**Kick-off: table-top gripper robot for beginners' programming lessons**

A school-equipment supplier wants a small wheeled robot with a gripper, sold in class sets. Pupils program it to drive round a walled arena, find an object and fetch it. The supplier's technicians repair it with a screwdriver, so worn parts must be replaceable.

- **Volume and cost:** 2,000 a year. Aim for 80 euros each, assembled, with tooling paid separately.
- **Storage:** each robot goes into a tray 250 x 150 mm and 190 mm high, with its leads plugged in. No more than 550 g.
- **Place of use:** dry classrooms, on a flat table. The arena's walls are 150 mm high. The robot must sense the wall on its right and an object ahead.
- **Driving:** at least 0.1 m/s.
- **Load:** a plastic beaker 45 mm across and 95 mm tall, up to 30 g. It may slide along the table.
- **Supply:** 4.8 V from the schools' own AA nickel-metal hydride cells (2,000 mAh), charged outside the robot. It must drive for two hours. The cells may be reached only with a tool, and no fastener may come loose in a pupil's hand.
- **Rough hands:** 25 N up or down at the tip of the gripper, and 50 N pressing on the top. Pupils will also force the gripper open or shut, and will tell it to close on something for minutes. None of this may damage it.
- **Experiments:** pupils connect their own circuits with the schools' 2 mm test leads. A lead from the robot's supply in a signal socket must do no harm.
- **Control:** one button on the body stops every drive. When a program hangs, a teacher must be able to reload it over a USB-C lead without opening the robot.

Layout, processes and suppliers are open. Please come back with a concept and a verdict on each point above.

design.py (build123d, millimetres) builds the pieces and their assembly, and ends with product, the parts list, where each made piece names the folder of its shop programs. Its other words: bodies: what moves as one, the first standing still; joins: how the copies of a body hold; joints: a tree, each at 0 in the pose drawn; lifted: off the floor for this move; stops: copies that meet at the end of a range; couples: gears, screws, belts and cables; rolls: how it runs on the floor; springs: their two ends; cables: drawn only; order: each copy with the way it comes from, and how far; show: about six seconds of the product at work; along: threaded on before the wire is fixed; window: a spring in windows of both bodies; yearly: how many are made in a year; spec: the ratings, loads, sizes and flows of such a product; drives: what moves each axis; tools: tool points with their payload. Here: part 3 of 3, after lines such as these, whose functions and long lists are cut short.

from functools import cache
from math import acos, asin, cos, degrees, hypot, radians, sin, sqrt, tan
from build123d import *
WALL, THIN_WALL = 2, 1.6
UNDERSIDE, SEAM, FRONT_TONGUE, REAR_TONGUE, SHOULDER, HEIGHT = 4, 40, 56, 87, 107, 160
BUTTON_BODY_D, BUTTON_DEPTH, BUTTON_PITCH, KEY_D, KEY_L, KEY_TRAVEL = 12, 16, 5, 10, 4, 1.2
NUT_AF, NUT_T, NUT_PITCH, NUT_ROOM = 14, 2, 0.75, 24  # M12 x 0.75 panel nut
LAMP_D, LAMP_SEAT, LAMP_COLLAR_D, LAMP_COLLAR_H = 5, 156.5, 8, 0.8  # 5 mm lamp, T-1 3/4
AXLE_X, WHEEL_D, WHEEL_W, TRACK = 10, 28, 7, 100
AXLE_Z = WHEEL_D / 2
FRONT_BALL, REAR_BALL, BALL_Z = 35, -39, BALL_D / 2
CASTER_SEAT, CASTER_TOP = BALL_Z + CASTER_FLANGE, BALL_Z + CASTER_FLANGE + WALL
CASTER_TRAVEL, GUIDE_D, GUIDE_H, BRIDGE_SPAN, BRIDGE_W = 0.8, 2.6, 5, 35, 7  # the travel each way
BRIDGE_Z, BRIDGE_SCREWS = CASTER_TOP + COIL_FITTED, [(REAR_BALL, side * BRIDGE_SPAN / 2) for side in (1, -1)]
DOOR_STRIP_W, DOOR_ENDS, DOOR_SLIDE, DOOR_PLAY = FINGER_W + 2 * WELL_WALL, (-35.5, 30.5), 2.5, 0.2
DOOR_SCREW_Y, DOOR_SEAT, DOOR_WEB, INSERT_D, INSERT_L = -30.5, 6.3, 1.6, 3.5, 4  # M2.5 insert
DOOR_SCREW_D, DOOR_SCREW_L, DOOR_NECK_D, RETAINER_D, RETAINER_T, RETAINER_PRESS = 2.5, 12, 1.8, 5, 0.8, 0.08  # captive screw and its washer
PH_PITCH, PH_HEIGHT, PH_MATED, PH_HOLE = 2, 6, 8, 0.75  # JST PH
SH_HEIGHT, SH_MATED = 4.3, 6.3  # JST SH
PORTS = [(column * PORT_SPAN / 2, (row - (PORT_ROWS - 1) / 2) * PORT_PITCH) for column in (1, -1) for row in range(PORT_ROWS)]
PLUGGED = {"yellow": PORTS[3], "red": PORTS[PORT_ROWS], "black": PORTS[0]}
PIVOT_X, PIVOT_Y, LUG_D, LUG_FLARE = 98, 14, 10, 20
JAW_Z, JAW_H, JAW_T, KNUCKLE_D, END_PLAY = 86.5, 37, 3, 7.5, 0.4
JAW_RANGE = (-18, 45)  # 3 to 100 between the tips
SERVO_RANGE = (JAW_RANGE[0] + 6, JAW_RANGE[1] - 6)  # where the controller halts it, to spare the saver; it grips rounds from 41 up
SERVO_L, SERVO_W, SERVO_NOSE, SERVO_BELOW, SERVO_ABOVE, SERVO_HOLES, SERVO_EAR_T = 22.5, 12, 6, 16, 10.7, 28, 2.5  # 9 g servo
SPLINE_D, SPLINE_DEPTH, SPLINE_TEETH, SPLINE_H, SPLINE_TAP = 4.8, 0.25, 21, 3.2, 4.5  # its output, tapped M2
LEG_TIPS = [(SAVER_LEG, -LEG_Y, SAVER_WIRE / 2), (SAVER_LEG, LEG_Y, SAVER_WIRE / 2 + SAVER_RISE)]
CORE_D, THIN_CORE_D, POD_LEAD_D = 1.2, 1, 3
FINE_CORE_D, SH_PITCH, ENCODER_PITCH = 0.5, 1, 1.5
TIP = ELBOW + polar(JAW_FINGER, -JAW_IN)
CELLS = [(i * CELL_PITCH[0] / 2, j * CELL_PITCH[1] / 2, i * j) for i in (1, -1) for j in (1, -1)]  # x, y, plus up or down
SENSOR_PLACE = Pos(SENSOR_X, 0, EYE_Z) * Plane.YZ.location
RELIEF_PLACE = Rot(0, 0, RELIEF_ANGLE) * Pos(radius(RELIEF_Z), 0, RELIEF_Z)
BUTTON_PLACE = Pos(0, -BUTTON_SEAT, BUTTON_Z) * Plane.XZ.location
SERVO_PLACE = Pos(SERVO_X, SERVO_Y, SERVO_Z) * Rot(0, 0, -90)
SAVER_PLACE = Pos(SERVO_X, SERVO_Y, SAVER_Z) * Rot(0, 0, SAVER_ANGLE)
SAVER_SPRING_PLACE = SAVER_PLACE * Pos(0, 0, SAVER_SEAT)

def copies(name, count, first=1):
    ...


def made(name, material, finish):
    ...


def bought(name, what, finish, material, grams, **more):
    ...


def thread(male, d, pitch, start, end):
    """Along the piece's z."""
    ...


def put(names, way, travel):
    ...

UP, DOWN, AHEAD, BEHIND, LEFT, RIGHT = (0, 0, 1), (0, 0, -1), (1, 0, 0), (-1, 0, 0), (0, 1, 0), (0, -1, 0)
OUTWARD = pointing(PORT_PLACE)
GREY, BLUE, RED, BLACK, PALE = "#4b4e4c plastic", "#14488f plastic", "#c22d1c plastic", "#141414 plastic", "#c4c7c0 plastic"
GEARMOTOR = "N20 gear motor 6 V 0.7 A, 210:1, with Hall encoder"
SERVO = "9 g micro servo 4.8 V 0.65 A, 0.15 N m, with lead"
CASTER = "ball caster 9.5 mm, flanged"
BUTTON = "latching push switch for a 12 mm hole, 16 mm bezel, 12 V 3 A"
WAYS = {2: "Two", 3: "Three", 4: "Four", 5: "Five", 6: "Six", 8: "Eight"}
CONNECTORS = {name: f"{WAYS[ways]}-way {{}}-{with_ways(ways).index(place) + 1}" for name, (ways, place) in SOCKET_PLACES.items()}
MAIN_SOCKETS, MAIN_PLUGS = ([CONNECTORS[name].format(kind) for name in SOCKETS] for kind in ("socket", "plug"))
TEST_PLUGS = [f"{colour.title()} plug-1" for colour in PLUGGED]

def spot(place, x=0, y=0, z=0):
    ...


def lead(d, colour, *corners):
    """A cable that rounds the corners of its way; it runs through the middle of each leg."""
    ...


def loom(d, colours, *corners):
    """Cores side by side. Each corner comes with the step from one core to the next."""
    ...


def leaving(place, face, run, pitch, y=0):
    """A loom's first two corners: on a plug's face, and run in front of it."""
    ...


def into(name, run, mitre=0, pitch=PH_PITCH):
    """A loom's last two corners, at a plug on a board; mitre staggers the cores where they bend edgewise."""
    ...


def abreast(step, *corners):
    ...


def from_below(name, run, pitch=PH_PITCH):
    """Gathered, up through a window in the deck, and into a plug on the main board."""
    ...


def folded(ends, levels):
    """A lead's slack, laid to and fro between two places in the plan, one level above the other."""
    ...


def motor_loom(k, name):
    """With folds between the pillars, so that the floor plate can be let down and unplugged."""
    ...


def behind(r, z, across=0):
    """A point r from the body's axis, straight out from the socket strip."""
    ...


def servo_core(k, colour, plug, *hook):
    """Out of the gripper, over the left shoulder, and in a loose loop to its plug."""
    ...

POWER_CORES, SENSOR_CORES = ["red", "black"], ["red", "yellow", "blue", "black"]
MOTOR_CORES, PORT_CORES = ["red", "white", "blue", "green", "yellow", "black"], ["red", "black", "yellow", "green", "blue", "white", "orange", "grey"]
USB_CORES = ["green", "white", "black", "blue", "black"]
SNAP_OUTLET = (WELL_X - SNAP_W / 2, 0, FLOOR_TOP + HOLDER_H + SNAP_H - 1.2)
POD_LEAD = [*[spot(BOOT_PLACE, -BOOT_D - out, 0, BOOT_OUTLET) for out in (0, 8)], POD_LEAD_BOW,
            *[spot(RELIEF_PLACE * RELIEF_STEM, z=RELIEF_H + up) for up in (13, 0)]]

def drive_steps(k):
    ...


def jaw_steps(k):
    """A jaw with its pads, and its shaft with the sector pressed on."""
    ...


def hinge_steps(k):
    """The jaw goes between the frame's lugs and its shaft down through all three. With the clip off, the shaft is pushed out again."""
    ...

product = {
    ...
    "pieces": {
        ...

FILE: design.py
        **made("Main board", "FR4", "green plastic"), **made("Port board", "FR4", "green plastic"), **made("Sensor board", "FR4", "green plastic"),
        **made("Pod board", "FR4", "green plastic"), **made("USB board", "FR4", "green plastic"),
        **bought("Gearbox", GEARMOTOR, "brass", "brass", 3.5), **bought("Motor", GEARMOTOR, "zinc steel", "steel", 5.5),
        **bought("Encoder", GEARMOTOR, BLACK, "FR4", 1.5), **bought("Motor shaft", GEARMOTOR, "steel", "steel", 0.7),
        **bought("Wheel ring", "push-on retaining ring for a 3 mm shaft, 8 x 0.25", "blackened steel", "spring steel", 0.1),
        **bought("Caster", CASTER, BLACK, "acetal (POM)", 1.4), **bought("Caster ball", CASTER, "chrome", "steel", 3.5),
        **bought("Servo", SERVO, "#1d3fb0 plastic", "ABS", 8.5),
        **bought("Servo output", SERVO, "white plastic", "acetal (POM)", 0.5, threads=thread(False, 2, 0.4, SERVO_ABOVE + SPLINE_H, SERVO_ABOVE + SPLINE_H - SPLINE_TAP)),
        **bought("Cell holder", "battery holder 4 x AA, 2 by 2, with spring contacts and PP3 snap terminals", BLACK, "PP", 12),
        **bought("Battery snap", "PP3 battery snap, rigid, with lead", BLACK, "PP", 2),
        **bought("Cell", "CELL AA", "#3c8a46 paint", "steel", 27),
        **bought("Power button", BUTTON, PALE, "PA6", 2.5, threads=thread(True, BUTTON_BODY_D, NUT_PITCH, 0, 3 - BUTTON_DEPTH)),
        **bought("Button key", BUTTON, PALE, "PA6", 0.5),
        **bought("Button nut", "panel nut M12 x 0.75, 14 across flats", "nickel", "brass", 1, threads=thread(False, BUTTON_BODY_D, NUT_PITCH, 0, NUT_T)),
        "Lamp": {"bought": "LED 5", "finish": "#d98a3c plastic"},
        **{f"{word}-way socket": {"bought": f"JST PH socket B{n}B-PH-K, 2 A", "finish": "white plastic", "material": "PA6", "grams": n / 15} for n, word in WAYS.items()},
        **{f"{word}-way plug": {"bought": f"JST PH plug PHR-{n}, 2 A", "finish": "#e6dfc8 plastic", "material": "PA6", "grams": n / 15} for n, word in WAYS.items()},
        **bought("Sensor socket", "JST SH socket BM04B-SRSS-TB", "white plastic", "PA6", 0.1),
        **bought("Sensor plug", "JST SH plug SHR-04V-S", "#e6dfc8 plastic", "PA6", 0.1),
        **bought("Port contact", "2 mm test socket contact for boards, 5 A", "brass", "brass", 0.35),
        **bought("Yellow plug", "2 mm test plug, brass in a yellow sleeve", "#a8a81e plastic", "brass", 0.9),
        **bought("Red plug", "2 mm test plug, brass in a red sleeve", "#7c1420 plastic", "brass", 0.9),
        **bought("Black plug", "2 mm test plug, brass in a black sleeve", BLACK, "brass", 0.9),
        **bought("USB socket", "USB Type-C receptacle, upright, GT-USB-7051A", "nickel", "steel", 0.7),
        **bought("Pod jack", "2.5 mm four-pole jack socket for boards, right-angle", BLACK, "PA6", 0.6),
        **bought("Pod plug", "right-angle 2.5 mm four-pole jack plug, moulded on a 3 mm lead", BLACK, "PVC", 2),
        **bought("Lead relief", "right-angle strain relief, moulded on a 3 mm lead", "black rubber", "rubber", 1),
        "Door insert": {"bought": "INSERT M2.5x4"},
        **bought("Door screw", "captive pan head screw M2.5 x 12, cross recess, thread 4 long", "stainless steel", "stainless steel", 0.6,
                 threads=thread(True, DOOR_SCREW_D, 0.45, INSERT_L - DOOR_SCREW_L, -DOOR_SCREW_L)),
        **bought("Door washer", "tapped retaining washer for M2.5 captive screws", "stainless steel", "stainless steel", 0.1,
                 threads=thread(False, DOOR_SCREW_D, 0.45, 0, RETAINER_T)),
        "Shaft clip": {"bought": "DIN6799 2.3"},
        "Saver screw": {"bought": "ISO7045 M2x5"},
        "Body screw": {"bought": "TAPPING 2.6x13"},
        **{f"{name} screw": {"bought": "TAPPING 2.6x8"} for name in ("Floor", "Clamp", "Caster", "Gripper", "Fork")},
        **{f"{name} screw": {"bought": "TAPPING 2.2x8"} for name in ("Servo", "Pod")},
        "Side screw": {"bought": "TAPPING 2.2x8", "finish": "blackened steel"},
        **{f"{name} screw": {"bought": "TAPPING 2.2x6"} for name in ("Port", "USB")},
    },
    "bodies": {
        "body": ["Base shell-1"],
        "left wheel": ["Motor shaft-1", "Wheel hub-1", "Tyre-1", "Wheel ring-1"],
        "right wheel": ["Motor shaft-2", "Wheel hub-2", "Tyre-2", "Wheel ring-2"],
        "front ball": ["Caster ball-1"],
        "rear caster": ["Caster-2"],
        "rear ball": ["Caster ball-2"],
        "left jaw": ["Jaw-1", "Jaw shaft-1", "Gear sector-1", "Shaft clip-1", *copies("Grip pad", 2)],
        "right jaw": ["Jaw-2", "Jaw shaft-2", "Gear sector-2", "Shaft clip-2", *copies("Grip pad", 2, 3)],
        "saver gear": ["Saver gear-1", "Saver spring-1"],
        "saver hub": ["Servo output-1", "Saver hub-1", "Saver screw-1"],
        "button": ["Button key-1"],
    },
    "joins": [
        # Each has a flat for the torque. Along the axis, a knurl holds each sector, a shoulder and a clip each jaw's shaft, and a ring each wheel
        *[[f"{a}-{k}", f"{b}-{k}", "press"] for k in (1, 2) for a, b in (("Wheel hub", "Motor shaft"), ("Jaw", "Jaw shaft"), ("Gear sector", "Jaw shaft"))],
        *[[f"Wheel ring-{k}", f"Motor shaft-{k}", "press"] for k in (1, 2)],  # pushed on, its prongs bite and don't let go
        *[[f"Grip pad-{n}", f"Jaw-{(n + 1) // 2}", "glue"] for n in range(1, 5)],
        *[[f"Tyre-{k}", f"Wheel hub-{k}", "snap"] for k in (1, 2)],  # stretched over the rim's ridge
        *[[f"Shaft clip-{k}", f"Jaw shaft-{k}", "snap"] for k in (1, 2)],
        ["Lamp-1", "Hood-1", "glue"],
        ["Door washer-1", "Battery door-1", "press"],
        ["Door insert-1", "Floor plate-1", "press"],  # set hot: the plastic flows into its knurl
        *[[socket, "Main board-1", "solder"] for socket in MAIN_SOCKETS],
        [CONNECTORS["port board"].format("socket"), "Port board-1", "solder"],
        [CONNECTORS["usb board"].format("socket"), "USB board-1", "solder"], ["USB socket-1", "USB board-1", "solder"],
        ["Sensor socket-1", "Sensor board-1", "solder"], ["Pod jack-1", "Pod board-1", "solder"],
        *[[contact, "Port board-1", "solder"] for contact in copies("Port contact", len(PORTS))],
        # Plugs hold by the spring of their contacts and come out by hand
        *[[pair.format("plug"), pair.format("socket"), "press"] for pair in CONNECTORS.values()],
        ["Sensor plug-1", "Sensor socket-1", "press"], ["Pod plug-1", "Pod jack-1", "press"], ["Battery snap-1", "Cell holder-1", "press"],
        *[[plug, f"Port contact-{PORTS.index(port) + 1}", "press"] for plug, port in zip(TEST_PLUGS, PLUGGED.values())],
    ],
    "joints": [
        {"name": "left wheel", "type": "hinge", "on": "body", "moves": "left wheel", "at": [AXLE_X, TRACK / 2, AXLE_Z], "axis": LEFT},
        {"name": "right wheel", "type": "hinge", "on": "body", "moves": "right wheel", "at": [AXLE_X, -TRACK / 2, AXLE_Z], "axis": LEFT},
        {"name": "rear caster", "type": "slide", "on": "body", "moves": "rear caster", "at": [REAR_BALL, 0, CASTER_SEAT], "axis": UP,
         "range": [-CASTER_TRAVEL, CASTER_TRAVEL], "lifted": True},
        # The balls roll every way
        {"name": "front ball", "type": "hinge", "on": "body", "moves": "front ball", "at": [FRONT_BALL, 0, BALL_Z], "axis": LEFT},
        {"name": "rear ball", "type": "hinge", "on": "rear caster", "moves": "rear ball", "at": [REAR_BALL, 0, BALL_Z], "axis": LEFT},
        {"name": "left jaw", "type": "hinge", "on": "body", "moves": "left jaw", "at": [PIVOT_X, PIVOT_Y, JAW_Z], "axis": UP, "range": JAW_RANGE},
        {"name": "right jaw", "type": "hinge", "on": "body", "moves": "right jaw", "at": [PIVOT_X, -PIVOT_Y, JAW_Z], "axis": DOWN, "range": JAW_RANGE},
        {"name": "saver gear", "type": "hinge", "on": "body", "moves": "saver gear", "at": SAVER_PLACE.position, "axis": DOWN},
        {"name": "servo", "type": "hinge", "on": "body", "moves": "saver hub", "at": spot(SERVO_PLACE, z=SERVO_ABOVE - 2), "axis": DOWN, "range": SERVO_RANGE},
        {"name": "button", "type": "slide", "on": "body", "moves": "button", "at": BUTTON_PLACE.position, "axis": LEFT, "range": [0, KEY_TRAVEL]},  # push on, push off
    ],
    "stops": [
        {"joint": "rear caster", "at": -CASTER_TRAVEL, "between": ["Caster-2", "Floor plate-1"]},
        {"joint": "rear caster", "at": CASTER_TRAVEL, "between": ["Caster-2", "Caster bridge-1"]},
    ],
    "couples": [
        # The preloaded spring carries the gear round with the hub until the jaws are held; then the hub runs on, by up to SAVER_RANGE
        {"follows": "saver gear", "drive": "servo", "ratio": 1, "between": ["Saver spring-1", "Saver hub-1"]},
        {"follows": "left jaw", "drive": "saver gear", "ratio": 1, "between": ["Jaw-1", "Saver gear-1"]},
        {"follows": "right jaw", "drive": "left jaw", "ratio": 1, "between": ["Gear sector-2", "Gear sector-1"]},
    ],
    "springs": [
        {"copy": "Caster spring-1", "from": ["rear caster", [REAR_BALL, 0, CASTER_TOP]], "to": ["body", [REAR_BALL, 0, BRIDGE_Z]]},
        {"copy": "Saver spring-1", "from": ["saver gear", spot(SAVER_SPRING_PLACE, *LEG_TIPS[0])], "to": ["saver hub", spot(SAVER_SPRING_PLACE, *LEG_TIPS[1])], "window": True},
    ],
    "rolls": {"along": AHEAD, "wheels": [["left wheel", "Tyre-1"], ["right wheel", "Tyre-2"], ["front ball", "Caster ball-1"], ["rear ball", "Caster ball-2"]]},
    "drives": [  # at 4.8 V; the controller slows the servo, and the two jaws share what the saver passes on of its torque
        {"joint": "left wheel", "by": ["Motor-1", "Motor shaft-1"], "rated": 0.04, "peak": 0.13, "speed": 480},
        {"joint": "right wheel", "by": ["Motor-2", "Motor shaft-2"], "rated": 0.04, "peak": 0.13, "speed": 480},
        {"joint": "servo", "by": ["Servo-1", "Servo output-1"], "rated": 0.05, "peak": 0.15, "speed": 60},
    ],
    "tools": [{"on": "Jaw-1", "at": [PIVOT_X + 30, 0, JAW_Z], "payload_kg": 0.03}],

    # Rails
    #   Battery, 4.8 V: four AA NiMH cells of 2,000 mAh, by the snap's red and black cores to J1; 1.5 A resettable fuse.
    #   It gives 0.8 A driving with a load in the jaws, and 1.9 A for the moment when all three drives start.
    #   Switched, 4.8 V: through the power and stop button and the polarity guard Q1. The button cuts every drive. Its two cores go to
    #   the outer ways of the three-way J2, so that its plug and the battery's don't fit each other's sockets.
    #   Logic, 3.3 V and 1 A: regulator U2, for the controller U1, both encoders, the load sensor and the lamp.
    #   U2 takes up to 20 V, so that it also bears fresh alkaline cells in the holder.
    #   Ports, 4.8 V: current-limiting switch U4, 0.8 A. Ports and pod, 3.3 V: current-limiting switch U5, 0.13 A. U1 turns both on.
    #   A Schottky diode on the port board feeds the two 3.3 V sockets, so that a lead from the 4.8 V socket can't raise the logic's rail.
    # Loads
    #   Left and right motor, 0.56 A at stall: bridges A and B of U3, 1.5 A each from 1.65 V up; six-core leads to J3 and J4, 2 A a pin.
    #   Their encoders: inputs of U1, by the same leads. There are no brakes: U3 shorts the windings.
    #   Servo, 0.25 A against the saver and 0.65 A as it starts: the ports' 4.8 V and a pulse output of U1, by the eight-core lead from J6
    #   to the port board, then the three outer cores.
    #   Five port signals: analogue inputs or outputs of U1, each behind 1 kilohm and a Schottky clamp to 3.3 V.
    #   Load sensor and pod sensor: one I2C bus of U1 each; four-core leads to J5 and J7.
    #   Lamp, 16 mA: transistor Q2; two cores to J8.
    #   USB socket and loader key, in the floor: U1's own USB pins and its boot pin; five cores to J9, two of them ground, so that
    #   this plug and the sensors' don't fit each other's sockets. The robot runs on its cells meanwhile.
    "cables": [
        # The snap's lead is long enough to draw the holder out; the others, to lift their cover or let the floor plate down, and unplug them
        *loom(CORE_D, POWER_CORES, *abreast((0, CORE_D, 0), SNAP_OUTLET, (-37, 0, SNAP_OUTLET[2]), (-37, 0, 58)),
              *abreast((PH_PITCH, 0, 0), (-37, 0, 46), (-37, -12, 46), (-37, -12, 58), (-37, -12, 70), (-27, -24, 70), (-27, -24, 58),
                       (-27, -24, 44), (-27, -35, 44), (-27, -35, 58), (-27, -35, 79)), *from_below("battery", 8)),
        *loom(CORE_D, ["red", "red"], *leaving(BUTTON_PLACE, -BUTTON_DEPTH, -7, BUTTON_PITCH), ((-4, -25, 62), (3, 0, 0)), *from_below("button", 8, 2 * PH_PITCH)),
        *motor_loom(0, "left motor"), *motor_loom(1, "right motor"),
        *loom(FINE_CORE_D, SENSOR_CORES, *leaving(SENSOR_PLACE, -SH_MATED, -8, SH_PITCH),
              *abreast((0, SH_PITCH, 0), *folded([(30, 4), (8, 4)], (33, 42, 51, 60))), ((30, 0, 70), (0.8, 0.8, 0)), *from_below("load sensor", 8)),
        *loom(THIN_CORE_D, USB_CORES, *into("usb board", 7)[::-1], *abreast((0, 1.1, 0), (37, -6, 34), *folded([(37, -6), (12, -6)], (44, 54, 64))),
              ((12, -8, 73), (0.8, 0.8, 0)), *from_below("usb", 12)),
        *loom(THIN_CORE_D, PORT_CORES, *into("port board", 5)[::-1], *abreast((0, 0, -1.1), (22, 18, 68), (22, 10, 72), (-19, 10, 76)),
              ((-19, -9, 76), (0, -1.1, -1.1)), ((-19, -9, 99), (0, -1.1, 0)), *into("ports", 9, -1.1)),
        *loom(THIN_CORE_D, POWER_CORES, *leaving(Pos(0, 0, LAMP_SEAT), -5, -6, -2.5), ((-10, -9, 136), (-1.5, -1.5, 0)),
              *abreast((0, -1.5, 0), (-10, -9, 110), (27, -9, 110)), *into("lamp", 8, -1.5)),
        # The pod's lead is one finished harness: jack plug, sheath, strain relief, then its four cores and their plug
        lead(POD_LEAD_D, "black", *POD_LEAD),
        *loom(FINE_CORE_D, SENSOR_CORES, *abreast((0, FINE_CORE_D, 0), spot(RELIEF_PLACE, -WALL - 1.6), spot(RELIEF_PLACE, -15)),
              ((-32, -11, 104), (-0.9, 0, 0)), ((-30, -11, 117), (-0.4, -0.8, 0)), *into("pod", 8, -1)),
        servo_core(-1, "#a8a81e", "yellow", behind(89, 31, -12), behind(86, 33, 2), behind(87, 50, 4), behind(83, 59, 4)),
        servo_core(0, "#9c1c1c", "red", behind(89, 33, -15), behind(84, 33, -5)),
        servo_core(1, "black", "black", behind(90, 31, -16), behind(83, 34, 2)),
    ],
    "order": [
        {"put": ["Base shell-1"]},
        put(["Power button-1", "Button key-1"], RIGHT, 20), put("Button nut-1", LEFT, 15),
        put("Deck-1", UP, 20), put("Lead relief-1", UP, 20),
        {"group": "controller", "steps": [{"put": ["Main board-1"]}, put(MAIN_SOCKETS, RIGHT, 10)]},
        put("@controller", UP, 40), put(MAIN_PLUGS, RIGHT, 50),
        {"group": "hood", "steps": [{"put": ["Hood-1"]}, put("Lamp-1", DOWN, 110)]},
        put("@hood", UP, 100),
        {"group": "ports", "steps": [{"put": ["Port board-1"]}, put(copies("Port contact", len(PORTS)), OUTWARD, 10),
                                     put(CONNECTORS["port board"].format("socket"), -OUTWARD, 10)]},
        {"group": "left cover", "steps": [{"put": ["Left cover-1"]}, put("Socket strip-1", OUTWARD, 15), put("@ports", -OUTWARD, 40),
                                          put(copies("Port screw", 2), -OUTWARD, 40), put(CONNECTORS["port board"].format("plug"), -OUTWARD, 40)]},
        {"group": "pod board", "steps": [{"put": ["Pod board-1"]}, put("Pod jack-1", LEFT, 10)]},
        {"group": "pod", "steps": [{"put": ["Sensor pod-1"]}, put("@pod board", DOWN, 25)]},
        {"group": "right cover", "steps": [{"put": ["Right cover-1"]}, put("@pod", UP, 10), put(copies("Pod screw", 2), DOWN, 80)]},
        {"put": ["@left cover"], "path": [[0, 0, 9], [0, 50, 0]]}, {"put": ["@right cover"], "path": [[0, 0, 9], [0, -50, 0]]},
        # A nest is set over hood and covers and turned over with them; the screws go into the pillars through the open skirt
        put(copies("Body screw", 4), DOWN, 100),
        *drive_steps(1), *drive_steps(2),
        {"group": "sensor", "steps": [{"put": ["Sensor board-1"]}, put("Sensor socket-1", BEHIND, 10)]},
        {"group": "usb", "steps": [{"put": ["USB board-1"]}, put("USB socket-1", DOWN, 10), put(CONNECTORS["usb board"].format("socket"), UP, 10)]},
        {"group": "chassis", "steps": [
            {"put": ["Floor plate-1"]}, put("Door insert-1", UP, 60),
            put(["Caster-1", "Caster ball-1"], UP, 70), put(["Caster-2", "Caster ball-2"], UP, 70), put("Caster spring-1", UP, 60), put("Caster bridge-1", UP, 60),
            put(copies("Caster screw", 4), UP, 65), put("@usb", UP, 65), put(copies("USB screw", 2), UP, 60),
            put("@drive 1", UP, 65), put("@drive 2", UP, 65), put(copies("Motor clamp", 2), UP, 55), put(copies("Clamp screw", 4), UP, 55), put("@sensor", UP, 60),
            put("Sensor plug-1", BEHIND, 10), put(CONNECTORS["usb board"].format("plug"), UP, 50)]},  # on the leads that hang out of the skirt
        put("@chassis", DOWN, 70), put(copies("Floor screw", 4), DOWN, 20),
        {"group": "battery", "steps": [{"put": ["Cell holder-1"]}, *[put(f"Cell-{k}", (0, 1 if y > 0 else -1, 0), 20) for k, (x, y, way) in enumerate(CELLS, 1)],
                                       put("Battery snap-1", UP, 10)]},
        put("@battery", DOWN, 75),
        {"group": "door", "steps": [{"put": ["Battery door-1"]}, put("Door washer-1", UP, 10)]},
        {"put": ["@door"], "path": [[0, -DOOR_SLIDE, 0], [0, 0, -15]]}, put("Door screw-1", DOWN, 15),
        *jaw_steps(1), *jaw_steps(2),
        {"group": "saver", "steps": [{"put": ["Saver gear-1"]}, put("Saver spring-1", UP, 10), put("Saver hub-1", UP, 15)]},
        {"group": "gripper", "steps": [
            {"put": ["Gripper frame-1"]}, {"put": ["Servo-1", "Servo output-1"], "path": [[0, 0, 1], [-12, 0, 0], [0, 0, 50]]}, put(copies("Servo screw", 2), UP, 40),
            put("@saver", UP, 30), put("Saver screw-1", UP, 25),
            put("Gripper housing-1", UP, 75), put(copies("Side screw", 2), LEFT, 15), put(copies("Side screw", 2, 3), RIGHT, 15),
            *hinge_steps(1), *hinge_steps(2)]},
        put("@gripper", AHEAD, 40), put(copies("Gripper screw", 2), UP, 60), put("Fork screw-1", AHEAD, 15), put(TEST_PLUGS, OUTWARD, 15), put("Pod plug-1", UP, 15),
    ],
    "show": [
        {"move": {"button": KEY_TRAVEL}, "seconds": 0.2}, {"move": {"button": 0}, "seconds": 0.2}, {"light": True, "seconds": 0.2},
        {"move": {"servo": SERVO_RANGE[1]}, "seconds": 1}, {"move": {"roll": 100}, "seconds": 1.3}, {"move": {"servo": SERVO_RANGE[0]}, "seconds": 1.1},
        {"move": {"roll": 0}, "seconds": 1.3}, {"move": {"servo": 25}, "seconds": 0.7}, {"move": {"servo": 0}, "seconds": 0.6},
    ],
    "spec": {
        "grams": 450, "volts": 4.8, "run_hours": 2,
        "loads": [*[{"on": "Jaw-1", "newtons": 25, "way": way, "at": Vector(PIVOT_X, PIVOT_Y, JAW_Z) + TIP} for way in (UP, DOWN)],  # a child's hand
                  {"on": "Hood-1", "newtons": 50, "way": DOWN, "at": [20, 0, HEIGHT]}],
    },
}
